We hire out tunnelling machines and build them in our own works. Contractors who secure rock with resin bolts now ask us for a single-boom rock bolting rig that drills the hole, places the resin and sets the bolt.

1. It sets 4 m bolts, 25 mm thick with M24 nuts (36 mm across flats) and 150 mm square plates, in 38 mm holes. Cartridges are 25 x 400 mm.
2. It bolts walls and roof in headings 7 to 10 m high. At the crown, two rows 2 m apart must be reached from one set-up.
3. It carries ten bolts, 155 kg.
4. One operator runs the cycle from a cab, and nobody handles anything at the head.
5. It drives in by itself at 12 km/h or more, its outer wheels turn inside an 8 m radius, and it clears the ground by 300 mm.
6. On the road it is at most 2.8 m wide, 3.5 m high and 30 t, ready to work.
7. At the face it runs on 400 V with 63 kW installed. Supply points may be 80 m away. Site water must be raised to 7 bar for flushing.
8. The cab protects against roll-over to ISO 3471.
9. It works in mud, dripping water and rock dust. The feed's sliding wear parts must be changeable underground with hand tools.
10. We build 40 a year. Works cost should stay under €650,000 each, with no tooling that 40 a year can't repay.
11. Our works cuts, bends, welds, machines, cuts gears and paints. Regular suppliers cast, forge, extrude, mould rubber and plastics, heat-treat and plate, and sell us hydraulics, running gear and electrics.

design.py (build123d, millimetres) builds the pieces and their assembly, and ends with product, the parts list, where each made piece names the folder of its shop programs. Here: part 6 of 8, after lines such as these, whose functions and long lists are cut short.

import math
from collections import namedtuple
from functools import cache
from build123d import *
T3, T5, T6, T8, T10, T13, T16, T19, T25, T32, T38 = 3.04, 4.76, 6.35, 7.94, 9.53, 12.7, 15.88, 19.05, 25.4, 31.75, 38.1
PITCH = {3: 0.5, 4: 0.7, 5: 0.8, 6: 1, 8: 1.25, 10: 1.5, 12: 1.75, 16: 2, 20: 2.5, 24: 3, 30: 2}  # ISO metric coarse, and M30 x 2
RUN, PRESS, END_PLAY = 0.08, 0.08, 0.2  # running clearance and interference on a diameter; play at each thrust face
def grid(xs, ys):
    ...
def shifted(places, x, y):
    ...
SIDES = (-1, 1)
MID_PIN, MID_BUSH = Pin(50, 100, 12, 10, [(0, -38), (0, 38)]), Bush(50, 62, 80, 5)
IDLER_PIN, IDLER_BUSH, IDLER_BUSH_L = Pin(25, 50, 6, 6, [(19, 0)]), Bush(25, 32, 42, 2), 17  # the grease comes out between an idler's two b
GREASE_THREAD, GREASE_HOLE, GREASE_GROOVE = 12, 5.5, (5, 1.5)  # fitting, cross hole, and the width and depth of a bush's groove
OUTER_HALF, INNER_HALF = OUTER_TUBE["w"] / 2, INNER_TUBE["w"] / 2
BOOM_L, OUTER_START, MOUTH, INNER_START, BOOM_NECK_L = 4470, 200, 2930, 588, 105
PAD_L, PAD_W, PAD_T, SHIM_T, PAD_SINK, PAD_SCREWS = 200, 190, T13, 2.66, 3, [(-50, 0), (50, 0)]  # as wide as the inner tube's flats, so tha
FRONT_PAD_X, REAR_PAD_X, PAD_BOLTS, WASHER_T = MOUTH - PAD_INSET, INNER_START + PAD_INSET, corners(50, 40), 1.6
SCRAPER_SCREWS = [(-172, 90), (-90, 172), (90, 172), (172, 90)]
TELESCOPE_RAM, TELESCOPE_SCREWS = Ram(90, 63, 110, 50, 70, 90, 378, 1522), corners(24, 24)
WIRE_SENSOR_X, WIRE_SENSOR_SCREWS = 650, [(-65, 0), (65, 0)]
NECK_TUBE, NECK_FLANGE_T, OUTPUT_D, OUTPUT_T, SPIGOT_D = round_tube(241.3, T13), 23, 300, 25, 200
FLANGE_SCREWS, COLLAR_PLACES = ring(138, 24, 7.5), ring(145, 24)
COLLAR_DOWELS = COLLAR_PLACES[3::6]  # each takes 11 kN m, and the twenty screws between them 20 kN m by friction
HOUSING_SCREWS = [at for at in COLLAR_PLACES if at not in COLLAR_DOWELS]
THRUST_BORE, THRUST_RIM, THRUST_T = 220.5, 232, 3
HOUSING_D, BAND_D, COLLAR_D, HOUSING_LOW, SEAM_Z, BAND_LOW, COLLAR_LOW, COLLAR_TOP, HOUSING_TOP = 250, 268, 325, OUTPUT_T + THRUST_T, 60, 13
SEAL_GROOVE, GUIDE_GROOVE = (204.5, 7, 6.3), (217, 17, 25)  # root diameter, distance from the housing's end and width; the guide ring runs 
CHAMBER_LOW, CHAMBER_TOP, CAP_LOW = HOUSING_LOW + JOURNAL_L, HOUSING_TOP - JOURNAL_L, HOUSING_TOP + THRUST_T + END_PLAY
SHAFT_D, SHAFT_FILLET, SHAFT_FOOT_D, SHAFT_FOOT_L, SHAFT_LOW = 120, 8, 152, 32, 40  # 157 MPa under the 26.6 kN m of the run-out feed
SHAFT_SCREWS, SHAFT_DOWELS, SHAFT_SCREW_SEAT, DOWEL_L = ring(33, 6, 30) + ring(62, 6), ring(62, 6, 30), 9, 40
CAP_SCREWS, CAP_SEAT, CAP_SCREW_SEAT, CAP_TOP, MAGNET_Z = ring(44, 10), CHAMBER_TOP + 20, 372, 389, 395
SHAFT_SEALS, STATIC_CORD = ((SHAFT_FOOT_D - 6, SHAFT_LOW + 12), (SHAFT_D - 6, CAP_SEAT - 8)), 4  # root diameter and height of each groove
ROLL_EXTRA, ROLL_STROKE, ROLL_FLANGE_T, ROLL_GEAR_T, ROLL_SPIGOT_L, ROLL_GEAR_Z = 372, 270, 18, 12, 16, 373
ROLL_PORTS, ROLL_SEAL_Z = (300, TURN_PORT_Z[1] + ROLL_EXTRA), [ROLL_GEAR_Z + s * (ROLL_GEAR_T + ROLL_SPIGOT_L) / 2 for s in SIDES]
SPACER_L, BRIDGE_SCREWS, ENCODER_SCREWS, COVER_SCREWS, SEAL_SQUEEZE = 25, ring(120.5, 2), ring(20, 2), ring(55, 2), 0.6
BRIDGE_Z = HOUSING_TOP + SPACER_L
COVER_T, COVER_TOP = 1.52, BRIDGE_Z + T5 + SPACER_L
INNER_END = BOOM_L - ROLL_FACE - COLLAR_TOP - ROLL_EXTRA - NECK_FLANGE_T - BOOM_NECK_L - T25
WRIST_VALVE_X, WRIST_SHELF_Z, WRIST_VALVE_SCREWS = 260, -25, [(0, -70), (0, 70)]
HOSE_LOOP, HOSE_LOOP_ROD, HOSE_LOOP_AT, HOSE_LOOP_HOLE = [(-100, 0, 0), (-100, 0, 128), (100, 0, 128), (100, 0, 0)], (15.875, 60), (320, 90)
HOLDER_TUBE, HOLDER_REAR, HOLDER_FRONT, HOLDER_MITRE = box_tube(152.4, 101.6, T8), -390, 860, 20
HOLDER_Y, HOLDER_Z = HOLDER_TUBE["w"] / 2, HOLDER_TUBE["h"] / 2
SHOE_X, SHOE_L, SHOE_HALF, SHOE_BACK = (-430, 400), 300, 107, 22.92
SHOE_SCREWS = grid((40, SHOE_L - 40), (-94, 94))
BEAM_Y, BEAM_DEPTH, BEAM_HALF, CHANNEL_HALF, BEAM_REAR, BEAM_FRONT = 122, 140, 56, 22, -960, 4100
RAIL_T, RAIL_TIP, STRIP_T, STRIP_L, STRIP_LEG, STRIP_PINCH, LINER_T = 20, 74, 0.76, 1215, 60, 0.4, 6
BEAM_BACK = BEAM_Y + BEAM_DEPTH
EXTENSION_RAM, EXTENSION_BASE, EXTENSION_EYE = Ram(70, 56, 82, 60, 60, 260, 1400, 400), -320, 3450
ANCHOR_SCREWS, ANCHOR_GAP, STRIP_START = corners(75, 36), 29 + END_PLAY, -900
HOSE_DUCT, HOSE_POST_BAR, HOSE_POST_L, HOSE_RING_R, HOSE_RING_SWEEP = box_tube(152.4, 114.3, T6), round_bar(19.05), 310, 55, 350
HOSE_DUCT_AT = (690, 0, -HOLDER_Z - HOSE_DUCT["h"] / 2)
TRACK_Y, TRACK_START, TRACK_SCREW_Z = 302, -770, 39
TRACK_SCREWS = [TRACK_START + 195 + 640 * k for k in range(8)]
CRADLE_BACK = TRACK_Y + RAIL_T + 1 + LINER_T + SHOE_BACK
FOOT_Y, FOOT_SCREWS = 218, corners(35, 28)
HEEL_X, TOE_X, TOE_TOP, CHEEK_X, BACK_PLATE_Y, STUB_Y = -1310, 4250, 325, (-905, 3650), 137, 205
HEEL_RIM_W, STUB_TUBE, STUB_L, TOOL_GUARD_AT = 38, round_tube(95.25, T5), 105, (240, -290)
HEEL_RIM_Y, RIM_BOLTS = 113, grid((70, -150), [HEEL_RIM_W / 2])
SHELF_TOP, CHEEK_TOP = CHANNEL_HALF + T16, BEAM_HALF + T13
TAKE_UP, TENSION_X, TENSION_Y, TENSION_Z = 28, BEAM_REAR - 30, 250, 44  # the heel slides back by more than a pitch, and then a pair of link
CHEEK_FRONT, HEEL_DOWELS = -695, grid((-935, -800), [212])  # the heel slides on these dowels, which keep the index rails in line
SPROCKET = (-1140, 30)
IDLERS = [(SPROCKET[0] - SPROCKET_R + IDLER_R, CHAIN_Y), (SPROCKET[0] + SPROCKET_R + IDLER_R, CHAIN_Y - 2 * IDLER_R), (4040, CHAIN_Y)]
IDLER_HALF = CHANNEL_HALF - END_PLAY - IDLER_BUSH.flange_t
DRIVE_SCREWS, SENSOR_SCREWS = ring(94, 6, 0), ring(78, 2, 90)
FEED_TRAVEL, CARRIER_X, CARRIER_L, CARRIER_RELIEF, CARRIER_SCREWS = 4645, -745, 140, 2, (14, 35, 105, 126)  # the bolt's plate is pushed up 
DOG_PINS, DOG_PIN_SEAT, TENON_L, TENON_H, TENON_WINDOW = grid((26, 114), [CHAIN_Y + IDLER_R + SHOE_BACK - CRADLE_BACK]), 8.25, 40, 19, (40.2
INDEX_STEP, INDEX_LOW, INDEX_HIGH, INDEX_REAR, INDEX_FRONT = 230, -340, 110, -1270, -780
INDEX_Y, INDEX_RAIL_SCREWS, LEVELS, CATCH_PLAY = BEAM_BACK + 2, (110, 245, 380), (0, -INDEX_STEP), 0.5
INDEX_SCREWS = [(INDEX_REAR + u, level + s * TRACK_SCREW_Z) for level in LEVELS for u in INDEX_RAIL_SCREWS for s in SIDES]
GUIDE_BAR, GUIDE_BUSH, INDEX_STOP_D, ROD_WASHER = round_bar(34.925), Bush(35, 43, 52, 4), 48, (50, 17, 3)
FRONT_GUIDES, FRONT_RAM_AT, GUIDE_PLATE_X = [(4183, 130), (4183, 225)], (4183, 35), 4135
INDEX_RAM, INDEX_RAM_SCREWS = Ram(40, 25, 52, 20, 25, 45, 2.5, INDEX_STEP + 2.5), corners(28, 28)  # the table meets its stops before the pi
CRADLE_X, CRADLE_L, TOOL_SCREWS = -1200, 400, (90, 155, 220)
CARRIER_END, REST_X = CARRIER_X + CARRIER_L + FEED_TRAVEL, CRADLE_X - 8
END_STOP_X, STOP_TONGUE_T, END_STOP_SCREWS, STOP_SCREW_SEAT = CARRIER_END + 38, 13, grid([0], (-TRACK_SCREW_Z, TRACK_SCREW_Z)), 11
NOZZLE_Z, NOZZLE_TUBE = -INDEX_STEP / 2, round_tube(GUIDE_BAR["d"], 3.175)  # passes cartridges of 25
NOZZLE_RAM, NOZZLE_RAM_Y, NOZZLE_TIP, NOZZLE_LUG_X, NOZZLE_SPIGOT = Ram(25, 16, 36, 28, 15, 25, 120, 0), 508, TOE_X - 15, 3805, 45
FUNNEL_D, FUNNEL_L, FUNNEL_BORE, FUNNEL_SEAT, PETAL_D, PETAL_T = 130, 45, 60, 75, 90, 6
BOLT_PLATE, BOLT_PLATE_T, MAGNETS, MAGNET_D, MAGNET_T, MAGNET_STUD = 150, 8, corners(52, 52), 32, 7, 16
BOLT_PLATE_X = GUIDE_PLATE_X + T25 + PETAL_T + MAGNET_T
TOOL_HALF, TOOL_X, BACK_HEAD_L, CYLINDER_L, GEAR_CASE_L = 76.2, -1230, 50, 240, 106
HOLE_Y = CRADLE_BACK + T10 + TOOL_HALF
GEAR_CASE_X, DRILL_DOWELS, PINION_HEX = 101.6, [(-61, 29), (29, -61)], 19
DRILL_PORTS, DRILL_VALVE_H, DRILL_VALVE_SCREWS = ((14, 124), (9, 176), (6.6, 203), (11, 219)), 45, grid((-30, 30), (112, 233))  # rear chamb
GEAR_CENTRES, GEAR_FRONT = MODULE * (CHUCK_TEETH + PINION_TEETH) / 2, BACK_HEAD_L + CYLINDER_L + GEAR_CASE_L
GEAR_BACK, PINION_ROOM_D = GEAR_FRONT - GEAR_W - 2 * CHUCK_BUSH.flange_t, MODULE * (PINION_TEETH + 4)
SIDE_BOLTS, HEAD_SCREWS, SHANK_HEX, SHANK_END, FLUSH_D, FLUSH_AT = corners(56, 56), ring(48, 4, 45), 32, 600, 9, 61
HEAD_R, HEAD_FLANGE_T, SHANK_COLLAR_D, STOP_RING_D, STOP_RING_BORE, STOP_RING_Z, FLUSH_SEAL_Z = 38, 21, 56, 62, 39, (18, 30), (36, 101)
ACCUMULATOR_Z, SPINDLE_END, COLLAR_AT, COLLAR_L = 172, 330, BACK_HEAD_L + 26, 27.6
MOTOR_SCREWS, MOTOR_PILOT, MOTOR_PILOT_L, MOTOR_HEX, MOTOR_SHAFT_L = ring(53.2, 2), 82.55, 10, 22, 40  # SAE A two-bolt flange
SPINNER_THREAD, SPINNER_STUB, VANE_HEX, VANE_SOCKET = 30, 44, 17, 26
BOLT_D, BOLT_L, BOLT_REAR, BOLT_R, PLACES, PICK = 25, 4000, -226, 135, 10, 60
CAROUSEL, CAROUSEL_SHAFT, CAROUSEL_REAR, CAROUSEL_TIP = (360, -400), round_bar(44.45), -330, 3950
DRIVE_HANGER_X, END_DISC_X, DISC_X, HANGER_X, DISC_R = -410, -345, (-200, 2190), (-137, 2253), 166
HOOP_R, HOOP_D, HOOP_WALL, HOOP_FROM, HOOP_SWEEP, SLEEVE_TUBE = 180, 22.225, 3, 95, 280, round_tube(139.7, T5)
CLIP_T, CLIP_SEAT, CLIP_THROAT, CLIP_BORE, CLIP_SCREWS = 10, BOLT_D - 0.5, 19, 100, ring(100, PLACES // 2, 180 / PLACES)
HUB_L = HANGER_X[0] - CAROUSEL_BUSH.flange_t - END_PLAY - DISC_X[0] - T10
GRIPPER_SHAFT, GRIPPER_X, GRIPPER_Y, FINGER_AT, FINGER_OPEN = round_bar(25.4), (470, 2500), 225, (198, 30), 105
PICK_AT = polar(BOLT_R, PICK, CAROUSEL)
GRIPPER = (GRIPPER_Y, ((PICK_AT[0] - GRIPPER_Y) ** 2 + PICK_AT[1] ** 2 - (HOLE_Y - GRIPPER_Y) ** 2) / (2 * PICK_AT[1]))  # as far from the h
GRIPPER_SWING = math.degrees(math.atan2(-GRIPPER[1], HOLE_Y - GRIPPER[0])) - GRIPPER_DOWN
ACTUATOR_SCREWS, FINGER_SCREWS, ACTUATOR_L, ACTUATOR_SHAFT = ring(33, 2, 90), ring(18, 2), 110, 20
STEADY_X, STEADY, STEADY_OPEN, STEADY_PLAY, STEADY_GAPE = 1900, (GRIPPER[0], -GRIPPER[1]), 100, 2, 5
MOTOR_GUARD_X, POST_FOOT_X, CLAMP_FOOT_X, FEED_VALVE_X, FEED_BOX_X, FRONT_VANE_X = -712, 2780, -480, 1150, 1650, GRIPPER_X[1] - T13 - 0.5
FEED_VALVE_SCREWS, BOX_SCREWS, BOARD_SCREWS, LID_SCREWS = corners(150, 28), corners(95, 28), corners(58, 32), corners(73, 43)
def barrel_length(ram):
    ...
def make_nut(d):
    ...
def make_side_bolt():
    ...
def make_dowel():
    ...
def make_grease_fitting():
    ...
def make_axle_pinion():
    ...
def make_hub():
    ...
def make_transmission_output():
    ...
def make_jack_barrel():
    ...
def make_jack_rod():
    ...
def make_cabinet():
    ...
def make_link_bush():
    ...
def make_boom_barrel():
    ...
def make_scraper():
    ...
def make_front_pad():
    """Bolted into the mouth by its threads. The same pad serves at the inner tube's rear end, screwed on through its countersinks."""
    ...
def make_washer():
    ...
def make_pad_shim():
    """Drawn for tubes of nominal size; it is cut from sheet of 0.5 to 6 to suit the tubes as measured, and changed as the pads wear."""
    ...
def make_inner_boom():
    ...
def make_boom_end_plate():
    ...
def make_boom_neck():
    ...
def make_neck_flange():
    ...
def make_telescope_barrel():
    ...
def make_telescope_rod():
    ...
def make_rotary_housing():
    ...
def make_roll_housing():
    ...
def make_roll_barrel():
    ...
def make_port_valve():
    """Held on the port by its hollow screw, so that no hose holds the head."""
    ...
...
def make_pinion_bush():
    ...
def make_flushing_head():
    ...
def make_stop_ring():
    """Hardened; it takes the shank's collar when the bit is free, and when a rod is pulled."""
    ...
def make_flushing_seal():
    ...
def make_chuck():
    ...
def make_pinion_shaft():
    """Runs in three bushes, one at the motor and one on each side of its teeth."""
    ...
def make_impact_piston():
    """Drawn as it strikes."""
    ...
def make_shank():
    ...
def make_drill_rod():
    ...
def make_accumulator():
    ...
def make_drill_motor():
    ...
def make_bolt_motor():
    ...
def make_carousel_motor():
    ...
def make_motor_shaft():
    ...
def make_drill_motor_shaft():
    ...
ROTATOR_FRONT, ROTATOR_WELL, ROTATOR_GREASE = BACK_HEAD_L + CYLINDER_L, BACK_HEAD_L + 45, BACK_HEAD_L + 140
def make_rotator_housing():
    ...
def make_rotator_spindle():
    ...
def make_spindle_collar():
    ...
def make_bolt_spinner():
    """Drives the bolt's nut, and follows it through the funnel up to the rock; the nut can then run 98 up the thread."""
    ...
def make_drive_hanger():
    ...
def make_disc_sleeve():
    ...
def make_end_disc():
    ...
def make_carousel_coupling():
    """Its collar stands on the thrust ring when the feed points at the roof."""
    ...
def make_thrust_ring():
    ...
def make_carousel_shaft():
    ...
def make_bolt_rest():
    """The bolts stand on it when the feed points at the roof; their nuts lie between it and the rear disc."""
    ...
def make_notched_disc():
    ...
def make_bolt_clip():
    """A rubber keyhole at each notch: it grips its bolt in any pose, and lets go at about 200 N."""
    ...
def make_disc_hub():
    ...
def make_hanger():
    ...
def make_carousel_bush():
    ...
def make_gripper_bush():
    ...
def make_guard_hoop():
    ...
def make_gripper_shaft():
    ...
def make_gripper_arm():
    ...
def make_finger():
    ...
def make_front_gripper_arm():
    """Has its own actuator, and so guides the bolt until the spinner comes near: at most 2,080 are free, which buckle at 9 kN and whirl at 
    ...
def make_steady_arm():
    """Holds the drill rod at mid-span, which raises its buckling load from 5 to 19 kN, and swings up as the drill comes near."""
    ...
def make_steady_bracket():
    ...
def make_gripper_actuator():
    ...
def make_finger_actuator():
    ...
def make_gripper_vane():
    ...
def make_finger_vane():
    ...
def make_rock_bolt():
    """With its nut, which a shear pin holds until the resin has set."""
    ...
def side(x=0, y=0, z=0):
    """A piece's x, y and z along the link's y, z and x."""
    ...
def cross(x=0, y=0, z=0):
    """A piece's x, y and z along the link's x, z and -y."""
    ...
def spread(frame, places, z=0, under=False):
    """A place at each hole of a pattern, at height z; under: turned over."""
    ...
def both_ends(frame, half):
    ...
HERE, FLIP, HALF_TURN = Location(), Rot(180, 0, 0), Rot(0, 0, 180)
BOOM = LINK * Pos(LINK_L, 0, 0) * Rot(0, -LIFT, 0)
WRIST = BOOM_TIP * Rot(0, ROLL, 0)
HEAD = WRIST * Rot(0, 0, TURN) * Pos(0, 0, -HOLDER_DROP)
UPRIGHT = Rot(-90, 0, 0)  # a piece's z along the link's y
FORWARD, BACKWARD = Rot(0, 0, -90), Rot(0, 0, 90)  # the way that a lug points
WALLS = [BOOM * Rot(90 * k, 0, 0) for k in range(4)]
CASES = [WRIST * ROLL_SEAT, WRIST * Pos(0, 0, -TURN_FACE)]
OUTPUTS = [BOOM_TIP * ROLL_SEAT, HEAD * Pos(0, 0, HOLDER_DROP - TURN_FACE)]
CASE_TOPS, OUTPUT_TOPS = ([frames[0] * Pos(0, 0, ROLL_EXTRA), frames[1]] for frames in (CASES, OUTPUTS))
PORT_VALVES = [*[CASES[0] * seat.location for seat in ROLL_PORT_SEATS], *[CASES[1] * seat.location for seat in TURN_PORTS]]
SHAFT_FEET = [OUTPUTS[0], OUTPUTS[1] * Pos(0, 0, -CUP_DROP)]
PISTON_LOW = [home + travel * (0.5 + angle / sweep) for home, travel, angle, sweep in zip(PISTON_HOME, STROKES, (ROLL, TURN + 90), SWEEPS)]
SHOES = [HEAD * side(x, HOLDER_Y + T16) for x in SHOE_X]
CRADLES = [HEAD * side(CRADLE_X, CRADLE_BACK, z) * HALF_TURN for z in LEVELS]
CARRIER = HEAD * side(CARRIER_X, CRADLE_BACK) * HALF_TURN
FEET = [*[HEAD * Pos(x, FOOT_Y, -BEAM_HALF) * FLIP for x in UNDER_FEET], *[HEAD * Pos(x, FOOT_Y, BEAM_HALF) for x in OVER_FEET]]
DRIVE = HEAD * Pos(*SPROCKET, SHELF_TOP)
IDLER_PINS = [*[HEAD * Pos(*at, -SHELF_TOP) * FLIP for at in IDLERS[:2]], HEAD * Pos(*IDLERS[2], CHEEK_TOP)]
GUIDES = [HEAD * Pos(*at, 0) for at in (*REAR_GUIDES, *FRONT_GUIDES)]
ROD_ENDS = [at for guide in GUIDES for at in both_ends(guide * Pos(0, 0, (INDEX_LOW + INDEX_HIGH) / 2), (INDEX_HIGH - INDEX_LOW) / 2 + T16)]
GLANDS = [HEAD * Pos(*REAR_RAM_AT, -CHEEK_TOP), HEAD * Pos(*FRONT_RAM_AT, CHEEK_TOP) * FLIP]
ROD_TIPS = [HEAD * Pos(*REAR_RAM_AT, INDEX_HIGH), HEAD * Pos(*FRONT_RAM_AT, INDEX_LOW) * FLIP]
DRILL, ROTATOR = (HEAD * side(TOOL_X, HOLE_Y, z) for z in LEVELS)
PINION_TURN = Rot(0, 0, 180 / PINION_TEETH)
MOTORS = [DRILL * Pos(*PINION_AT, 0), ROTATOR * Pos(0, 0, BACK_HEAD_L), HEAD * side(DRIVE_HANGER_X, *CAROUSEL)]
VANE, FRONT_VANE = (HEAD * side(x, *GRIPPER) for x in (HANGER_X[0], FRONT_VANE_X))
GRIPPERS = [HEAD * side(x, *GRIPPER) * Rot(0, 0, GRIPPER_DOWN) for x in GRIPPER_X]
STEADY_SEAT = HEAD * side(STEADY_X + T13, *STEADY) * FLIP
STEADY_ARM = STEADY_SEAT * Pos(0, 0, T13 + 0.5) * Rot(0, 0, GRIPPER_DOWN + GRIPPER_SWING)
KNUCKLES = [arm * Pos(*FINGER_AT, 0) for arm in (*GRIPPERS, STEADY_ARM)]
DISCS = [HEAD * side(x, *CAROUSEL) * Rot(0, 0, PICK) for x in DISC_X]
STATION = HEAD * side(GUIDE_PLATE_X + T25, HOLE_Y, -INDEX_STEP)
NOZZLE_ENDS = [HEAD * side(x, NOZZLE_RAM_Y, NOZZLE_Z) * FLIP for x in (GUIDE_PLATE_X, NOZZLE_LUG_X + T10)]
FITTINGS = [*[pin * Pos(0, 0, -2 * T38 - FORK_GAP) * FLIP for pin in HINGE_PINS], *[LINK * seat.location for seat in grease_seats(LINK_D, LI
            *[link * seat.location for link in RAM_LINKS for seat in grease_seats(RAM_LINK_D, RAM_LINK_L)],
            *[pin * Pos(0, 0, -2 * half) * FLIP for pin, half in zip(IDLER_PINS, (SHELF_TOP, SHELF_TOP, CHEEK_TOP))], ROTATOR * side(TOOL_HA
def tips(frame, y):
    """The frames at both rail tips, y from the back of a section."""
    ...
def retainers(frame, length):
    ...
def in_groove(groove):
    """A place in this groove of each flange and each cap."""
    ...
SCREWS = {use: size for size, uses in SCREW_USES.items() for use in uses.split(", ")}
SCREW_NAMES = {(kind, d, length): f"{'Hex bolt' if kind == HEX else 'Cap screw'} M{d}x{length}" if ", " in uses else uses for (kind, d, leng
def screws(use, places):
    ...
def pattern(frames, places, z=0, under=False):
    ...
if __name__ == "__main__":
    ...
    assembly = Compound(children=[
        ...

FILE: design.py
        *screws("Sensor screw", spread(BOOM * Pos(WIRE_SENSOR_X, 0, OUTER_HALF), WIRE_SENSOR_SCREWS, 6)),  # Hex bolt M8x20
        *[wall * Pos(FRONT_PAD_X, 0, OUTER_HALF - T16 - SHIM_T - PAD_T) * make_front_pad() for wall in WALLS],  # Front pad
        *[wall * Pos(x, 0, z) * make_pad_shim() for x, z in ((REAR_PAD_X, INNER_HALF), (FRONT_PAD_X, OUTER_HALF - T16 - SHIM_T)) for wall in WALLS],  # Pad shim
        *[at * make_washer() for at in pattern(WALLS, shifted(PAD_BOLTS, FRONT_PAD_X, 0), OUTER_HALF)],  # Washer
        *screws("Pad bolt", pattern(WALLS, shifted(PAD_BOLTS, FRONT_PAD_X, 0), OUTER_HALF + WASHER_T)),  # Hex bolt M8x30
        *[wall * side(MOUTH) * make_scraper() for wall in WALLS[::2]],  # Scraper
        *screws("Scraper bolt", pattern([wall * side(MOUTH) for wall in WALLS[::2]], SCRAPER_SCREWS, T10)),  # Cap screw M10x30
        BOOM * side(INNER_START) * make_inner_boom(),  # Inner boom-1
        *[wall * Pos(REAR_PAD_X, 0, INNER_HALF + SHIM_T) * make_front_pad() for wall in WALLS],  # Front pad
        *screws("Pad screw", pattern(WALLS, shifted(PAD_SCREWS, REAR_PAD_X, 0), INNER_HALF + SHIM_T + PAD_T - PAD_SINK)),  # Pad screw
        BOOM * side(INNER_END) * make_boom_end_plate(),  # Boom end plate-1
        BOOM * side(INNER_END + T25) * make_boom_neck(),  # Boom neck-1
        BOOM * side(OUTER_START) * make_telescope_barrel(),  # Telescope barrel-1
        BOOM * side(INNER_END) * make_telescope_rod(),  # Telescope rod-1
        *screws("Telescope screw", spread(BOOM * side(), TELESCOPE_SCREWS, OUTER_START - T25, True) + spread(BOOM * side(), TELESCOPE_SCREWS, INNER_END + T25)),  # Cap screw M16x55
        # Wrist: the roll unit, then the turn unit
        WRIST * make_elbow(),  # Elbow-1
        *screws("Boss screw", [WRIST * Location(BOSS_FACE)]),  # Hex bolt M8x20
        *[out * Pos(0, 0, -NECK_FLANGE_T) * make_neck_flange() for out in OUTPUTS],  # Neck flange
        *screws("Flange screw", spread(OUTPUTS[0], FLANGE_SCREWS, -NECK_FLANGE_T, True) + spread(CASES[0], FLANGE_SCREWS, ROLL_GEAR_Z - ROLL_GEAR_T / 2 - ROLL_FLANGE_T, True)),  # Cap screw M12x45
        *screws("Neck screw", spread(OUTPUTS[1], FLANGE_SCREWS, -NECK_FLANGE_T, True)),  # Cap screw M12x60
        OUTPUTS[0] * make_output_flange(),  # Output flange-1
        OUTPUTS[1] * make_output_cup(),  # Output cup-1
        *screws("Shaft screw", pattern(SHAFT_FEET, SHAFT_SCREWS, SHAFT_SCREW_SEAT, True)),  # Cap screw M16x55
        *[at * make_dowel() for at in pattern(SHAFT_FEET, SHAFT_DOWELS, SHAFT_LOW - DOWEL_L / 2) + pattern(CASE_TOPS, COLLAR_DOWELS, COLLAR_TOP - DOWEL_L / 2)],  # Dowel
        *[foot * Pos(0, 0, SHAFT_SEALS[0][1]) * make_foot_seal() for foot in SHAFT_FEET],  # Foot seal
        *[out * Pos(0, 0, SHAFT_SEALS[1][1]) * make_cap_seal() for out in OUTPUT_TOPS],  # Cap seal
        *[at * make_encoder_magnet() for at in (*[out * Pos(0, 0, MAGNET_Z) for out in OUTPUT_TOPS], DRIVE * Pos(0, 0, -SHELF_TOP - 45) * FLIP)],  # Encoder magnet
        OUTPUTS[0] * make_roll_shaft(),  # Roll shaft-1
        CASES[0] * Pos(0, 0, PISTON_LOW[0]) * make_roll_piston(),  # Roll piston-1
        CASES[0] * make_roll_ring_gear(),  # Roll ring gear-1
        *[CASES[0] * Pos(0, 0, z) * make_flange_seal() for z in ROLL_SEAL_Z],  # Flange seal
        CASES[0] * make_roll_housing(),  # Roll housing-1
        CASES[0] * make_roll_barrel(),  # Roll barrel-1
        OUTPUTS[1] * make_spline_shaft(),  # Spline shaft-1
        CASES[1] * Pos(0, 0, PISTON_LOW[1]) * make_spline_piston(),  # Spline piston-1
        CASES[1] * make_rotary_housing(),  # Rotary housing-1
        *[at * make_port_valve() for at in PORT_VALVES],  # Port valve
        *[out * Pos(0, 0, CAP_SEAT) * make_cap_shim() for out in OUTPUT_TOPS],  # Cap shim
        *[out * make_end_cap() for out in OUTPUT_TOPS],  # End cap
        *screws("End cap screw", pattern(OUTPUT_TOPS, CAP_SCREWS, CAP_SCREW_SEAT)),  # Cap screw M16x55
        *[at * make_pressure_seal() for at in in_groove(SEAL_GROOVE)],  # Pressure seal
        *[at * make_rotary_bearing() for at in in_groove(GUIDE_GROOVE)],  # Rotary bearing
        *[at * make_thrust_washer() for foot, top in zip(OUTPUTS, OUTPUT_TOPS) for at in (foot * Pos(0, 0, OUTPUT_T), top * Pos(0, 0, CAP_LOW - THRUST_T))],  # Thrust washer
        *[case * Pos(0, 0, OUTPUT_T - SEAL_SQUEEZE) * make_dirt_seal() for case in CASES],  # Dirt seal
        *screws("Roll screw", spread(CASE_TOPS[0], HOUSING_SCREWS, COLLAR_LOW, True)),  # Cap screw M12x45
        *screws("Housing screw", spread(CASES[1], HOUSING_SCREWS, COLLAR_LOW + 12, True)),  # Cap screw M12x30
        *[at * make_bridge_spacer() for at in pattern(CASE_TOPS, BRIDGE_SCREWS, HOUSING_TOP) + spread(CASES[1], COVER_SCREWS, BRIDGE_Z + T5)],  # Bridge spacer
        *[case * Pos(0, 0, BRIDGE_Z) * make_encoder_bridge() for case in CASE_TOPS],  # Encoder bridge
        *screws("Bridge screw", pattern(CASE_TOPS, BRIDGE_SCREWS, BRIDGE_Z + T5)),  # Cap screw M4x35
        *[case * Pos(0, 0, BRIDGE_Z + T5) * make_wrist_encoder() for case in CASE_TOPS],  # Wrist encoder
        *screws("Encoder screw", pattern(CASE_TOPS, ENCODER_SCREWS, BRIDGE_Z + T5 + 6)),  # Cap screw M4x12
        CASES[1] * make_turn_cover(),  # Turn cover-1
        *screws("Cover screw", spread(CASES[1], COVER_SCREWS, COVER_TOP + COVER_T)),  # Cap screw M4x35
        WRIST * Pos(0, 0, WRIST_SHELF_Z) * make_wrist_shelf(),  # Wrist shelf-1
        WRIST * Pos(WRIST_VALVE_X, 0, WRIST_SHELF_Z + T10) * make_wrist_valves(),  # Wrist valves-1
        *screws("Valve screw", spread(WRIST * Pos(WRIST_VALVE_X, 0, WRIST_SHELF_Z), WRIST_VALVE_SCREWS, 2 * T10)),  # Cap screw M10x20
        WRIST * Pos(0, *HOSE_LOOP_AT) * make_hose_loop(),  # Hose loop-1
        # Feed holder
        HEAD * make_holder_neck(),  # Holder neck-1
        HEAD * side(HOLDER_FRONT) * FLIP * make_holder_tube(),  # Holder tube-1
        HEAD * side(*HOSE_DUCT_AT) * make_hose_duct(),  # Hose duct-1
        *[HEAD * cross(x, HOLDER_Y + T16) * make_shoe_seat() for x in SHOE_X],  # Shoe seat
        *[shoe * make_shoe() for shoe in SHOES],  # Shoe
        *screws("Shoe bolt", pattern([HEAD * cross(x, HOLDER_Y) for x in SHOE_X], SHOE_SCREWS)),  # Hex bolt M12x35
        *[tip * make_shoe_liner() for shoe in SHOES for tip in tips(shoe, LINER_AT)],  # Shoe liner
        *screws("Retainer", [at for frame, length in zip([*SHOES, CARRIER, *CRADLES], (SHOE_L, SHOE_L, CARRIER_L, CRADLE_L, CRADLE_L)) for at in retainers(frame, length)]),  # Retainer
        HEAD * Pos(EXTENSION_BASE, 0, 0) * Rot(0, 90, 0) * make_extension_barrel(),  # Extension barrel-1
        HEAD * Pos(EXTENSION_EYE, 0, 0) * Rot(0, 90, 0) * make_extension_rod(),  # Extension rod-1
        *screws("Holder bolt", [HEAD * Pos(EXTENSION_BASE, 0, HOLDER_Z)]),  # Hex bolt M24x140
        *screws("Anchor bolt", [HEAD * Pos(EXTENSION_EYE, 0, ANCHOR_GAP + T13)]),  # Hex bolt M24x140
        *[HEAD * Pos(x, 0, -z) * FLIP * make_nut(24) for x, z in ((EXTENSION_BASE, HOLDER_Z), (EXTENSION_EYE, ANCHOR_GAP + T13))],  # Nut
        # Feed beam
        HEAD * side(BEAM_REAR, BEAM_Y) * make_feed_beam(),  # Feed beam-1
        HEAD * cross(EXTENSION_EYE, BEAM_Y) * make_anchor_plate(),  # Anchor plate-1
        *[HEAD * Pos(EXTENSION_EYE, 0, z) * FORWARD * make_anchor_lug() for z in (-ANCHOR_GAP - T13, ANCHOR_GAP)],  # Anchor lug
        *screws("Beam screw", spread(HEAD * cross(EXTENSION_EYE, BEAM_Y), ANCHOR_SCREWS, T13)),  # Cap screw M10x30
        *screws("Beam screw", [at for k in (0, 1) for s in SIDES for at in spread(HEAD, cheek_screws(k), s * CHEEK_TOP, s < 0)]),  # Cap screw M10x30
        *[HEAD * side(x, BEAM_BACK) * turn * make_track_rail() for x, turn in ((TRACK_START, HERE), (BEAM_FRONT, FLIP))],  # Track rail
        *screws("Track screw", spread(HEAD * cross(0, TRACK_Y + RAIL_T), grid(TRACK_SCREWS, (-TRACK_SCREW_Z, TRACK_SCREW_Z)), 0, True)),  # Track screw
        HEAD * Pos(END_STOP_X, TRACK_Y + RAIL_T, 0) * UPRIGHT * make_end_stop(),  # End stop-1
        *screws("End stop screw", spread(HEAD * Pos(END_STOP_X, TRACK_Y + RAIL_T, 0) * UPRIGHT, END_STOP_SCREWS, STOP_SCREW_SEAT)),  # Cap screw M10x30
        *[tip * Pos(0, 0, k * STRIP_L) * make_wear_strip() for x, y in ((STRIP_START, BEAM_Y), (TRACK_START, TRACK_Y)) for tip in tips(HEAD * side(x, y), RAIL_T / 2) for k in range(4)],  # Wear strip
        *[at * make_beam_foot() for at in FEET],  # Beam foot
        *screws("Foot bolt", pattern(FEET, FOOT_SCREWS, T10)),  # Cap screw M10x30
        HEAD * Pos(MOTOR_GUARD_X, FOOT_Y, -CHEEK_TOP) * make_motor_guard(),  # Motor guard-1
        *[HEAD * at * make_gate() for at in (side(CARRIER_X + T19) * FLIP, side(CARRIER_X))],  # Gate
        FEET[4] * side(-T10 / 2, 0, T10) * make_hose_stay(),  # Hose stay-1
        FEET[5] * Pos(0, 0, T10) * make_hose_post(),  # Hose post-1
        FEET[5] * side(0, 0, T10 + HOSE_POST_L + HOSE_RING_R + T6 / 2) * Rot(0, 0, 95) * make_hose_ring(),  # Hose ring-1
        HEAD * Pos(FEED_VALVE_X, FOOT_Y, BEAM_HALF) * make_feed_valve_bank(),  # Feed valve bank-1
        *screws("Valve screw", spread(HEAD * Pos(FEED_VALVE_X, FOOT_Y, BEAM_HALF), FEED_VALVE_SCREWS, T10)),  # Cap screw M10x20
        # Heel, feed drive and toe
        *[HEAD * Pos(0, 0, z) * make_rear_cheek() for z in (-CHEEK_TOP, BEAM_HALF)],  # Rear cheek
        *[HEAD * side(TENSION_X, TENSION_Y, s * BEAM_HALF) * hand * make_tension_block() for s, hand in zip(SIDES, (HERE, HALF_TURN))],  # Tension block
        *screws("Tension screw", [HEAD * side(BEAM_REAR - SCREWS["Tension screw"][2], TENSION_Y, s * TENSION_Z) * FLIP for s in SIDES]),  # Cap screw M12x60
        HEAD * side(HEEL_X - T13) * make_heel_plate(),  # Heel plate-1
        HEAD * side(HEEL_X - T13 - HEEL_RIM_W) * make_heel_rim(),  # Heel rim-1
        *screws("Rim bolt", [HEAD * cross(HEEL_X - T13 - HEEL_RIM_W + x, HEEL_RIM_Y - T6 / 2, z) for z, x in RIM_BOLTS]),  # Hex bolt M8x20
        HEAD * side(HEEL_X - T13 - STUB_L, STUB_Y) * make_heel_stub(),  # Heel stub-1
        HEAD * Pos(HEEL_X - T13, *TOOL_GUARD_AT) * make_tool_guard(),  # Tool guard-1
        HEAD * cross(0, BACK_PLATE_Y + T13) * make_upper_back_plate(),  # Upper back plate-1
        HEAD * cross(0, BACK_PLATE_Y + T13) * make_lower_back_plate(),  # Lower back plate-1
        HEAD * Pos(0, 0, CHANNEL_HALF) * make_motor_shelf(),  # Motor shelf-1
        HEAD * Pos(0, 0, -SHELF_TOP) * make_sensor_shelf(),  # Sensor shelf-1
        *[HEAD * side(SPROCKET[0] + x) * make_shelf_web() for x in (-122, 127)],  # Shelf web
        DRIVE * make_feed_motor(),  # Feed motor-1
        DRIVE * make_feed_motor_shaft(),  # Feed motor shaft-1
        *screws("Drive screw", spread(DRIVE, DRIVE_SCREWS, 14)),  # Cap screw M10x30
        HEAD * Pos(*SPROCKET, 0) * make_sprocket(),  # Sprocket-1
        HEAD * Pos(*SPROCKET, -SHELF_TOP) * make_feed_encoder(),  # Feed encoder-1
        *screws("Bracket screw", spread(HEAD * Pos(*SPROCKET, -SHELF_TOP), SENSOR_SCREWS, -3, True)),  # Cap screw M6x16
        *[at * make_idler() for at in spread(HEAD, IDLERS)],  # Idler
        *[at * make_idler_bush() for idler in spread(HEAD, IDLERS) for at in both_ends(idler, IDLER_HALF)],  # Idler bush
        *[at * make_idler_pin() for at in IDLER_PINS[:2]],  # Idler pin
        IDLER_PINS[2] * make_front_idler_pin(),  # Front idler pin-1
        *screws("Idler keeper", pattern(IDLER_PINS, IDLER_PIN.screws, IDLER_PIN.head_t)),  # Cap screw M6x16
        HEAD * make_chain(),  # Chain-1
        *[HEAD * Pos(0, 0, z) * make_front_cheek() for z in (-CHEEK_TOP, BEAM_HALF)],  # Front cheek
        HEAD * side(TOE_X) * make_toe_plate(),  # Toe plate-1
        # Indexers
        *[at * make_guide_bush() for guide in GUIDES for at in both_ends(guide, CHEEK_TOP)],  # Guide bush
        *[guide * Pos(0, 0, INDEX_LOW - T16) * make_guide_rod() for guide in GUIDES],  # Guide rod
        *[at * FLIP * Pos(0, 0, T16) * make_index_stop() for at in ROD_ENDS[:4]],  # Index stop
        *[at * make_rod_washer() for at in ROD_ENDS],  # Rod washer
        *screws("Rod bolt", [at * Pos(0, 0, ROD_WASHER[2]) for at in ROD_ENDS]),  # Hex bolt M16x30
        *[gland * Pos(0, 0, -barrel_length(INDEX_RAM)) * make_index_barrel() for gland in GLANDS],  # Index barrel
        *[tip * make_index_rod() for tip in ROD_TIPS],  # Index rod
        *screws("Gland screw", pattern(GLANDS, INDEX_RAM_SCREWS, T13)),  # Hex bolt M8x30
        *screws("Tip bolt", [tip * Pos(0, 0, T16) for tip in ROD_TIPS]),  # Hex bolt M12x35
        HEAD * cross(0, INDEX_Y + T13) * make_index_plate(),  # Index plate-1
        HEAD * Pos(0, 0, INDEX_HIGH) * make_upper_index_lug(),  # Upper index lug-1

        HEAD * Pos(0, 0, INDEX_LOW - T16) * make_lower_index_lug(),  # Lower index lug-1
        *[HEAD * side(x, INDEX_Y + T13, z) * turn * make_index_rail() for z in LEVELS for x, turn in ((INDEX_REAR, HERE), (INDEX_FRONT, FLIP))],  # Index rail
        *screws("Index screw", spread(HEAD * cross(0, TRACK_Y + RAIL_T), INDEX_SCREWS, 0, True)),  # Index screw
        *screws("Stop screw", [HEAD * Pos(REST_X, TRACK_Y + RAIL_T, z + s * TRACK_SCREW_Z) * UPRIGHT for z in LEVELS for s in SIDES]),  # Cap screw M10x20
        *[tip * make_index_strip() for z in LEVELS for tip in tips(HEAD * side(INDEX_REAR, TRACK_Y, z), RAIL_T / 2)],  # Index strip
        HEAD * side(GUIDE_PLATE_X) * make_guide_plate(),  # Guide plate-1
        HEAD * Pos(0, 0, INDEX_HIGH) * make_upper_guide_lug(),  # Upper guide lug-1
        HEAD * Pos(0, 0, INDEX_LOW - T16) * make_lower_guide_lug(),  # Lower guide lug-1
        HEAD * side(GUIDE_PLATE_X, HOLE_Y) * FLIP * make_drill_guide(),  # Drill guide-1
        HEAD * side(GUIDE_PLATE_X, HOLE_Y, -INDEX_STEP) * FLIP * make_bolt_funnel(),  # Bolt funnel-1
        STATION * make_centraliser(),  # Centraliser-1
        *[at * make_plate_magnet() for at in spread(STATION, MAGNETS, PETAL_T)],  # Plate magnet
        HEAD * side(BOLT_PLATE_X, HOLE_Y, -INDEX_STEP) * make_bolt_plate(),  # Bolt plate-1
        *[at * make_guide_bush() for at in both_ends(HEAD * side(GUIDE_PLATE_X + T25 / 2, HOLE_Y, NOZZLE_Z), T25 / 2)],  # Guide bush
        HEAD * side(NOZZLE_LUG_X - NOZZLE_SPIGOT, HOLE_Y, NOZZLE_Z) * make_nozzle(),  # Nozzle-1
        HEAD * side(NOZZLE_LUG_X, HOLE_Y, NOZZLE_Z) * make_nozzle_lug(),  # Nozzle lug-1
        NOZZLE_ENDS[0] * make_nozzle_barrel(),  # Nozzle barrel-1
        NOZZLE_ENDS[1] * make_nozzle_rod(),  # Nozzle rod-1
        *screws("Nozzle bolt", [NOZZLE_ENDS[0] * Pos(0, 0, -T25) * FLIP]),  # Cap screw M12x45
        *screws("Nozzle screw", [NOZZLE_ENDS[1] * Pos(0, 0, T10)]),  # Cap screw M10x30
        # Carrier, cradles and tools
        CARRIER * make_carrier(),  # Carrier-1
        *[tip * make_carrier_liner() for tip in tips(CARRIER, LINER_AT)],  # Carrier liner
        HEAD * Pos(CARRIER_X, CRADLE_BACK - SHOE_BACK, -T16 / 2) * make_chain_dog(),  # Chain dog-1
        *[at * make_chain_pin() for at in spread(HEAD * Pos(CARRIER_X, CRADLE_BACK - SHOE_BACK, 0), DOG_PINS)],  # Chain pin
        *screws("Dog screw", spread(HEAD * cross(CARRIER_X, CRADLE_BACK - CARRIER_RELIEF), grid(CARRIER_SCREWS, [0]), 0, True)),  # Dog screw
        *[cradle * make_cradle() for cradle in CRADLES],  # Cradle
        *[tip * make_cradle_liner() for cradle in CRADLES for tip in tips(cradle, LINER_AT)],  # Cradle liner
        *[HEAD * cross(CRADLE_X, CRADLE_BACK + T10, z) * make_cradle_plate() for z in LEVELS],  # Cradle plate
        *[HEAD * cross(x, CRADLE_BACK, z) * make_catch_bar() for z in LEVELS for x in (CARRIER_X - CATCH_PLAY - T19, CARRIER_X + CARRIER_L + CATCH_PLAY)],  # Catch bar
        *screws("Tool screw", pattern([HEAD * cross(CRADLE_X, CRADLE_BACK - SHOE_BACK, z) for z in LEVELS], grid(TOOL_SCREWS, [0]))),  # Cap screw M16x55
        DRILL * make_back_head(),  # Back head-1
        DRILL * make_drill_cylinder(),  # Drill cylinder-1
        DRILL * make_impact_piston(),  # Impact piston-1
        DRILL * Pos(0, 0, PISTON_GUIDES[0]) * make_rear_piston_guide(),  # Rear piston guide-1
        DRILL * Pos(0, 0, PISTON_GUIDES[1]) * make_front_piston_guide(),  # Front piston guide-1
        DRILL * make_percussion_valve(),  # Percussion valve-1
        *screws("Percussion screw", [DRILL * Pos(x, TOOL_HALF + DRILL_VALVE_H, z) * UPRIGHT for x, z in DRILL_VALVE_SCREWS]),  # Percussion screw
        DRILL * Pos(0, 0, GEAR_FRONT + T25 + FLUSH_SEAL_Z[0]) * make_flushing_seal(),  # Flushing seal-1
        DRILL * make_gear_case(),  # Gear case-1
        DRILL * make_chuck(),  # Chuck-1
        MOTORS[0] * PINION_TURN * make_pinion_shaft(),  # Pinion shaft-1
        DRILL * Pos(0, 0, GEAR_FRONT) * make_gear_cover(),  # Gear cover-1
        *[at * make_chuck_bush() for at in (DRILL * Pos(0, 0, GEAR_BACK), DRILL * Pos(0, 0, GEAR_FRONT) * FLIP)],  # Chuck bush
        *[MOTORS[0] * at * make_pinion_bush() for at in (Pos(0, 0, MOTOR_PILOT_L) * FLIP, Pos(0, 0, GEAR_BACK), Pos(0, 0, GEAR_FRONT) * FLIP)],  # Pinion bush
        *[at * make_dowel() for z in DRILL_JOINTS for at in spread(DRILL, DRILL_DOWELS, z - DOWEL_L / 2)],  # Dowel
        *[at * make_dowel() for z in (-CHEEK_TOP, CHEEK_TOP - DOWEL_L) for at in spread(HEAD, HEEL_DOWELS, z)],  # Dowel
        *[at * make_side_bolt() for at in spread(DRILL, SIDE_BOLTS, GEAR_FRONT + T25 + 20)],  # Side bolt
        *[at * make_nut(16) for at in spread(DRILL, SIDE_BOLTS, GEAR_FRONT + T25)],  # Side nut
        DRILL * make_shank(),  # Shank-1
        DRILL * Pos(0, 0, GEAR_FRONT + T25) * make_flushing_head(),  # Flushing head-1
        DRILL * Pos(0, 0, GEAR_FRONT + T25) * make_stop_ring(),  # Stop ring-1
        *screws("Head screw", spread(DRILL, HEAD_SCREWS, GEAR_FRONT + T25 + HEAD_FLANGE_T)),  # Cap screw M12x45
        DRILL * Pos(0, 0, SHANK_END) * make_drill_rod(),  # Drill rod-1
        DRILL * Pos(0, TOOL_HALF + DRILL_VALVE_H, ACCUMULATOR_Z) * UPRIGHT * make_accumulator(),  # Accumulator-1
        MOTORS[0] * make_drill_motor(),  # Drill motor-1
        MOTORS[0] * PINION_TURN * make_drill_motor_shaft(),  # Drill motor shaft-1
        MOTORS[1] * make_bolt_motor(),  # Bolt motor-1
        MOTORS[1] * make_motor_shaft(),  # Bolt motor shaft-1
        MOTORS[2] * make_carousel_motor(),  # Carousel motor-1
        MOTORS[2] * make_motor_shaft(),  # Carousel motor shaft-1
        *screws("Motor screw", pattern(MOTORS, MOTOR_SCREWS, -16, True)),  # Cap screw M12x30
        ROTATOR * make_rotator_housing(),  # Rotator housing-1
        *[at * make_link_bush() for at in (ROTATOR * Pos(0, 0, ROTATOR_WELL) * FLIP, ROTATOR * Pos(0, 0, ROTATOR_FRONT))],  # Link bush
        ROTATOR * make_rotator_spindle(),  # Rotator spindle-1
        ROTATOR * Pos(0, 0, COLLAR_AT - COLLAR_L / 2) * make_spindle_collar(),  # Spindle collar-1
        *screws("Collar screw", [ROTATOR * cross(0, -(MID_BUSH.d - RUN) / 2 - 12, COLLAR_AT)]),  # Collar screw
        ROTATOR * Pos(0, 0, SPINDLE_END) * make_bolt_spinner(),  # Bolt spinner-1
        # Carousel and grippers
        HEAD * side(DRIVE_HANGER_X) * make_drive_hanger(),  # Drive hanger-1
        HEAD * side(DRIVE_HANGER_X + T32, *CAROUSEL) * make_disc_sleeve(),  # Disc sleeve-1
        HEAD * side(DRIVE_HANGER_X + T32, *CAROUSEL) * make_thrust_ring(),  # Thrust ring-1
        HEAD * side(END_DISC_X, *CAROUSEL) * make_end_disc(),  # End disc-1
        HEAD * side(CAROUSEL_REAR, *CAROUSEL) * make_carousel_coupling(),  # Carousel coupling-1
        HEAD * side(BOLT_REAR - END_PLAY - T8, *CAROUSEL) * make_bolt_rest(),  # Bolt rest-1
        HEAD * side(CAROUSEL_REAR, *CAROUSEL) * make_carousel_shaft(),  # Carousel shaft-1
        *[at * make_notched_disc() for at in DISCS],  # Notched disc
        *[at * Pos(0, 0, T10) * make_bolt_clip() for at in DISCS],  # Bolt clip
        *[at * make_washer() for at in pattern(DISCS, CLIP_SCREWS, T10 + CLIP_T)],  # Washer
        *screws("Clip screw", pattern(DISCS, CLIP_SCREWS, T10 + CLIP_T + WASHER_T)),  # Hex bolt M8x20
        *[HEAD * side(x + T10, *CAROUSEL) * make_disc_hub() for x in DISC_X],  # Disc hub
        *screws("Collar screw", [HEAD * side(x + T10, *CAROUSEL) * cross(0, -CAROUSEL_SHAFT["d"] / 2 - 12, HUB_L / 2) for x in DISC_X]),  # Collar screw
        *[HEAD * side(x) * make_hanger() for x in HANGER_X],  # Hanger
        *[HEAD * side(x, *CAROUSEL) * FLIP * make_carousel_bush() for x in HANGER_X],  # Carousel bush
        *[HEAD * side(x + T13, *GRIPPER) * make_gripper_bush() for x in HANGER_X],  # Gripper bush
        *[HEAD * side(x - HOOP_D / 2, *CAROUSEL) * Rot(0, 0, HOOP_FROM) * make_guard_hoop() for x in HANGER_X],  # Guard hoop
        VANE * Pos(0, 0, 1) * make_gripper_shaft(),  # Gripper shaft-1
        VANE * Rot(0, 0, 90) * make_gripper_actuator(),  # Gripper actuator-1
        VANE * make_gripper_vane(),  # Gripper vane-1
        *screws("Actuator screw", pattern([VANE, STEADY_SEAT, FRONT_VANE], ACTUATOR_SCREWS, -ACTUATOR_L, True)),  # Actuator screw
        *screws("Vane screw", [VANE * cross(0, -VANE_HEX / 2 - 3.98, VANE_SOCKET - 4)]),  # Vane screw
        GRIPPERS[0] * make_gripper_arm(),  # Gripper arm-1
        GRIPPERS[1] * make_front_gripper_arm(),  # Front gripper arm-1
        *[at * make_finger_actuator() for at in KNUCKLES],  # Finger actuator
        *[at * make_finger_vane() for at in KNUCKLES],  # Finger vane
        *screws("Finger screw", pattern(KNUCKLES, FINGER_SCREWS, -50, True)),  # Finger screw
        *[at * Pos(0, 0, T13 + 0.5) * make_finger() for at in KNUCKLES[:2]],  # Finger
        HEAD * side(STEADY_X) * make_steady_bracket(),  # Steady bracket-1
        STEADY_SEAT * Rot(0, 0, 90) * make_gripper_actuator(),  # Gripper actuator-2
        STEADY_ARM * Pos(0, 0, -T13 - 0.5) * make_gripper_vane(),  # Gripper vane-2
        STEADY_ARM * make_steady_arm(),  # Steady arm-1
        HEAD * side(FRONT_VANE_X + T13) * FLIP * make_steady_bracket(),  # Steady bracket-2
        FRONT_VANE * Rot(0, 0, 90) * make_gripper_actuator(),  # Gripper actuator-3
        GRIPPERS[1] * Pos(0, 0, FRONT_VANE_X - GRIPPER_X[1]) * make_gripper_vane(),  # Gripper vane-3
        KNUCKLES[2] * Pos(0, 0, T13 + 0.5) * Rot(0, 0, STEADY_GAPE) * make_finger(),  # Finger-3
        HEAD * side(BOLT_REAR, *PICK_AT) * Rot(0, 0, -GRIPPER_SWING) * make_rock_bolt(),  # Rock bolt-1
        *[at * make_grease_fitting() for at in FITTINGS],  # Grease fitting
    ])

    # ============================================================ Pieces
    DARK, YELLOW, GREY, BLACK, ORANGE = "#45474f paint", "#e6c014 paint", "#a9a8a2 paint", "#1d1e21 paint", "#e9a516 paint"
    S355, S235, CHROMOLY, CAST, ALUMINIUM = "structural steel S355", "mild steel S235", "alloy steel 42CrMo4", "cast steel", "aluminium 6063-T6"
    MADE = [
        (S355, DARK, "Front deck, Front side plate, Front axle seat, Front belly, Front bulkhead, Nose plate, Console gusset, Console bulkhead, Bearing stand, Stringer, Tread, Hinge lug, Steering lug, Bumper plate, Sleeve strip, Rear bulkhead, "
                     "Rear side plate, Tail side plate, Cross plate, Tail plate, Tail guard, Rear belly, Rear axle seat, Front wing, Rear wing, Outrigger, Hood post, Hinge tongue, Jack arm, Jack cap, Jack collar, "
                     "Cabin floor, Cabin post, Corner post, Front header, Rear header, Side header, Front sill, Rear sill, Side sill, Middle sill, Cabin roof, Door stile, Door rail, Guard rail, Guard rib, "
                     "Guard bar, Lamp bracket, Spot bracket, Desk post, Desk, Reel shaft, Reel flange, Reel drum, Launcher base, Launcher cheek, Launcher bed, Launcher barrel"),
        (S235, DARK, "Jack post, Headlamp hood, Oil tank floor, Oil tank shell, Oil tank end, Fuel tank floor, Fuel tank shell, Fuel tank end"),
        (S235, "#77787e paint", "Splash guard"),
        (S235, GREY, "Fender, Launcher hood, Launcher front, Turn cover, Heel rim"),
        (S235, YELLOW, "Hood door, Hood roof, Roof rib, Hood wall, Front panel, Front quarter, Rear quarter, Middle panel, Rear panel, Hose tray, Hose loop, Motor guard, Hose post, Hose ring, Guard hoop"),
        (S235, BLACK, "Grab rail, Jack hood, Tool guard, End disc"),
        (S355, YELLOW, "Boom plate, Swing lug, Ram lug, Swing web, Ram web, Lug rib, Outer boom, Boom bulkhead, Boom fork, Boom ear, Centre ear, Boom collar, Hose hook, Inner boom, Boom end plate, Boom neck, Neck flange, Wrist shelf, "
                       "Holder tube, Hose duct, Shoe seat, Beam foot, Hose stay, Upper back plate, Lower back plate, Motor shelf, Sensor shelf, Shelf web, "
                       "Disc sleeve, Carousel coupling, Carousel shaft, Hanger, Gripper shaft, Gripper arm"),
        (S355, GREY, "Jack foot, Heel plate, Heel stub, Rear cheek, Tension block, Drive hanger, Notched disc, Disc hub"),
        (S355, BLACK, "Index plate, Upper index lug, Lower index lug, Guide plate, Upper guide lug, Lower guide lug, Front cheek, Anchor plate, Anchor lug, End stop, Cradle plate, Catch bar, Gear cover, Back head, Rotator housing, "
                      "Gate, Steady bracket, Bolt rest, Index stop"),
        ("wear steel 450 HB", YELLOW, "Steady arm, Front gripper arm, Finger"),
        ("rubber", "black rubber", "Bolt clip, Centraliser"),
        (S355, ORANGE, "Toe plate"),
        (S355, "zinc steel", "Encoder bridge, Bridge spacer, Pad shim, Chain dog, Spindle collar, Nozzle, Nozzle lug"),
        (S355, "steel", "Cap shim"),
        (CAST, YELLOW, "Boom link, Ram link, Elbow, Holder neck"),
        (CHROMOLY, "steel", "Hinge pin, Steering pin, Swing pin, Lift pin, Link pin, Clevis pin, Ear pin, Idler, Idler pin, Front idler pin, Guide rod, Drill guide, Bolt funnel, Impact piston, Rotator spindle, Bolt spinner, End cap, Stop ring"),
        ("case-hardening steel 16MnCr5", "steel", "Chuck, Pinion shaft"),
        (CHROMOLY, YELLOW, "Rotary housing, Roll housing, Roll barrel, Output flange, Output cup"),
        (CHROMOLY, BLACK, "Drill cylinder, Gear case"),
        ("stainless steel 304", "stainless steel", "Wear strip, Index strip, Flushing head"),
        ("phosphor bronze", "bronze", "Hinge bush, Boom bush, Link bush, Guide bush, Carousel bush, Gripper bush, Front pad, Idler bush, Scraper, "
                                      "Thrust ring, Chuck bush, Pinion bush"),
        (ALUMINIUM, "aluminium", "Feed beam, Track rail, Index rail, Shoe, Carrier, Cradle"),
        ("acetal (POM)", "black plastic", "Shoe liner, Carrier liner, Cradle liner, Thrust washer"),
        ("FR4", "green plastic", "Module board"),
    ]
    pieces = {name: {"folder": name.lower().replace(" ", "_"), "material": material, "finish": finish} for material, finish, names in MADE for name in names.split(", ")}
    pieces.update({name: {"bought": f"{kind} M{d}x{length}"} for (kind, d, length), name in SCREW_NAMES.items()})
    pieces.update({"Nut": {"bought": "ISO7040 M24"}, "Side nut": {"bought": "ISO4032 M16"}, "Side bolt": {"bought": "ROD M16x430"}, "Washer": {"bought": "ISO7089 M8"},
                   "Reel washer": {"bought": "ISO7089 M20"}, "Foot seal": {"bought": "ORING 146x4"}, "Cap seal": {"bought": "ORING 114x4"}, "Flange seal": {"bought": "ORING 214x4"}})
    for name in ("Wear strip", "Index strip"):
        pieces[name]["flexible"] = True

    def thread(d, start, end, male=False, pitch=None):
        return {"male": male, "d": d, "pitch": pitch or PITCH.get(d, 12.7), "from": list(start), "to": list(end)}

    def threads(part, *sizes):
        """A unit's tapped holes of these sizes."""
        found = []
        for face in part.faces().filter_by(GeomType.CYLINDER):
            if face.is_circular_concave and round(2 * face.radius, 3) in sizes:
                axis = face.axis_of_rotation
                along = [(Vector(v) - axis.position).dot(axis.direction) for v in face.vertices()]
                found.append(thread(round(2 * face.radius), *[axis.position + axis.direction * s for s in (min(along), max(along))]))
        return found

    pieces["Back head"]["threads"] = threads(make_back_head(), 12, 16)
    pieces["Bolt spinner"]["threads"] = [thread(SPINNER_THREAD, (0, 0, -8), (0, 0, -SPINNER_STUB), True)]
    pieces["Rotator spindle"]["threads"] = [thread(SPINNER_THREAD, (0, 0, SPINDLE_END), (0, 0, SPINDLE_END - SPINNER_STUB - 6))]

    def buy(title, material, **parts):
        """Each part of a bought unit: its kilograms, its finish and its threads."""
        for name, (kg, finish, *tapped_holes) in parts.items():
            pieces[name.replace("_", " ")] = {"bought": title, "material": material, "grams": round(1000 * kg), "finish": finish, **({"threads": tapped_holes[0]} if tapped_holes else {})}

    buy("planetary drive axle with spring-applied wet disc brakes, rigid in front and oscillating at the rear", "ductile iron",
        Front_axle=(950, DARK), Rear_axle=(980, DARK), Hub=(200, DARK, threads(make_hub(), 20)), Axle_pinion=(17, "steel", threads(make_axle_pinion(), 12)))
    buy("axle trunnion bearing 200", "ductile iron", Trunnion_block=(65, DARK))
    buy("wheel rim 10.00-24, ten holes on 335", S355, Rim=(105, YELLOW))
    buy("mining tyre 14.00 R24", "rubber", Tyre=(225, "black rubber"))
    buy("two-piece propeller shaft with three cardan joints, slip spline and midship bearing", CHROMOLY,
        Front_shaft=(22, BLACK), Midship_bearing=(4.5, BLACK), Cardan_cross=(1.4, "steel"), Slip_yoke=(11, BLACK), Centre_shaft=(35, BLACK), Output_yoke=(6, BLACK))
    buy("flanged gear spindle, 250 long on DIN 150 flanges: two sealed, case-hardened crowned meshes, 6,000 Nm, 1 degree", CHROMOLY, Rear_shaft=(15, BLACK))
    buy("hydrostatic transmission: drive and steering pumps with 24 V CAN control, variable motor 160 cc at 420 bar, two-speed drop box 6:1 and 3:1", "cast iron", Transmission=(520, DARK), Transmission_output=(24, "steel", threads(make_transmission_output(), 12)))
    buy("four-cylinder diesel engine 120 kW with 24 V alternator and CAN control unit", "cast iron", Engine=(620, DARK))
    buy("water, oil and charge air cooler", "aluminium 3003-H14", Cooler=(110, BLACK))
    buy("power pack: motor 400 V 55 kW with piston pumps 230 bar, filters, and CAN valves for reel, booster and compressor", "cast iron", Power_pack=(680, DARK))
    buy("water booster pump 80 l/min 7 bar", "stainless steel 304", Water_booster=(60, GREY))
    buy("transformer 8 kVA", "electrical steel M400-50A", Transformer=(85, GREY))
    buy("hydraulic screw compressor 7 bar with oil-mist lubricator", "cast iron", Compressor=(180, GREY))
    buy("air receiver 40 l 10 bar with safety valve", S235, Air_receiver=(38, GREY))
    buy("two lead batteries 12 V 125 Ah on a tray, with fuse and isolator", "PP", Battery_pack=(104, "black plastic"))
    buy("switch cabinet IP65 with cable glands, earth bar, bonded door and lockable breaker handle", S235, Cabinet=(115, GREY, threads(make_cabinet(), 6, 8)), Cabinet_door=(18, GREY))
    buy("rig controller 24 V with CAN bus and safety relay", "aluminium A380", Rig_controller=(3, "aluminium"))
    buy("battery charger 24 V 60 A", "aluminium A380", Battery_charger=(6, "aluminium"))
    buy("soft starter 400 V 55 kW", "PC", Soft_starter=(9, "grey plastic"))
    buy("main breaker with earth-fault trip and contactor, 400 V 160 A", "PC", Main_contactor=(8, "grey plastic"))
    buy("trailing cable 3 x 120 + 3G25 mm2, 46 across, 90 m", "rubber", Mains_cable=(450, "black rubber"))
    buy("pillow block bearing UCP215-48, bore 3 inch", "cast iron", Reel_bearing=(7, DARK), Reel_bearing_ring=(2, "steel"))
    buy("slip ring collector 400 V 160 A", "aluminium A356", Collector=(22, GREY), Collector_rotor=(1.5, "steel"))
    buy("hydraulic gear motor with brake, hollow shaft 3 inch and shrink disc, 1500 Nm", "cast iron", Reel_drive=(34, DARK), Reel_drive_hub=(2, "steel"))
    buy("weld-on filler with breather cap", S235, Filler=(0.9, "zinc steel"))
    buy("weld-on hose port, bore 32", S235, Tank_port=(0.26, "zinc steel"))
    buy("weld-on boss with magnetic plug", S235, Drain_plug=(0.4, "zinc steel"))
    buy("shell-and-tube oil cooler 30 kW, water-cooled, with bypass valve", "stainless steel 304", Oil_cooler=(17, GREY))
    buy("brake valve with charging valve, two accumulators 0.75 l and CAN pilot, 24 V; it vents the brakes without power", "ductile iron", Brake_valve=(14, BLACK))
    buy("four-roller cable fairlead with sealed bearings", S235, Fairlead=(19, DARK))
    buy("junction box IP67 with cable clamp, 400 V 160 A", "aluminium A356", Reel_box=(2.6, GREY))
    buy("proportional valve bank, ten sections with port reliefs, pilot coils 24 V 8 W", "ductile iron", Boom_valve_bank=(48, BLACK))
    buy("proportional valve bank with port reliefs: ten sections and a water valve with pilot coils 24 V 8 W, five small sections on CAN", "ductile iron", Feed_valve_bank=(22, BLACK))
    buy("proportional valve block, two sections with port reliefs, pilot coils 24 V 8 W", "ductile iron", Wrist_valves=(12, BLACK))
    buy("air and water valve island 24 V, CAN", "aluminium A380", Launcher_valves=(5, BLACK))
    buy("weld-on ball valve, clear bore 28", S235, Breech_valve=(1.8, "zinc steel"))
    buy("grease pump 24 V 40 W with a divider of eight outlets", "aluminium A380", Grease_pump=(8, GREY))
    buy("grease fitting M12 with check valve, for a line or a gun", "free-cutting steel 11SMnPb30", Grease_fitting=(0.016, "zinc steel", [thread(GREASE_THREAD, (0, 0, 0), (0, 0, -10), True)]))
    buy("die-cast box IP67 with lid gasket and two sealed multi-pin sockets", "aluminium A380", Module_box=(0.45, BLACK, threads(make_module_box(), 3, 4)), Module_lid=(0.17, BLACK))
    buy("hydraulic cylinder 90/50 x 462", S355, Steering_barrel=(22, DARK), Steering_rod=(16, "chrome"))
    buy("hydraulic cylinder 50/28 x 250", S355, Arm_barrel=(6, BLACK), Arm_rod=(5, "chrome"))
    buy("hydraulic jack cylinder 100/80 x 380 with check valve", S355, Jack_barrel=(31, BLACK, threads(make_jack_barrel(), 16)), Jack_rod=(22, "chrome", threads(make_jack_rod(), 20)))
    buy("hydraulic cylinder 140/80 x 955 with ball eye and counterbalance valve", S355, Boom_barrel=(88, BLACK, threads(make_boom_barrel(), 10)), Boom_rod=(58, "chrome"), Rod_ball=(2, "steel"))
    buy("hydraulic cylinder 90/63 x 1900 with counterbalance valve", S355, Telescope_barrel=(58, BLACK, threads(make_telescope_barrel(), 16)), Telescope_rod=(68, "chrome", threads(make_telescope_rod(), 16)))
    buy("hydraulic cylinder 70/56 x 1800 with counterbalance valve", S355, Extension_barrel=(32, BLACK), Extension_rod=(45, "chrome"))
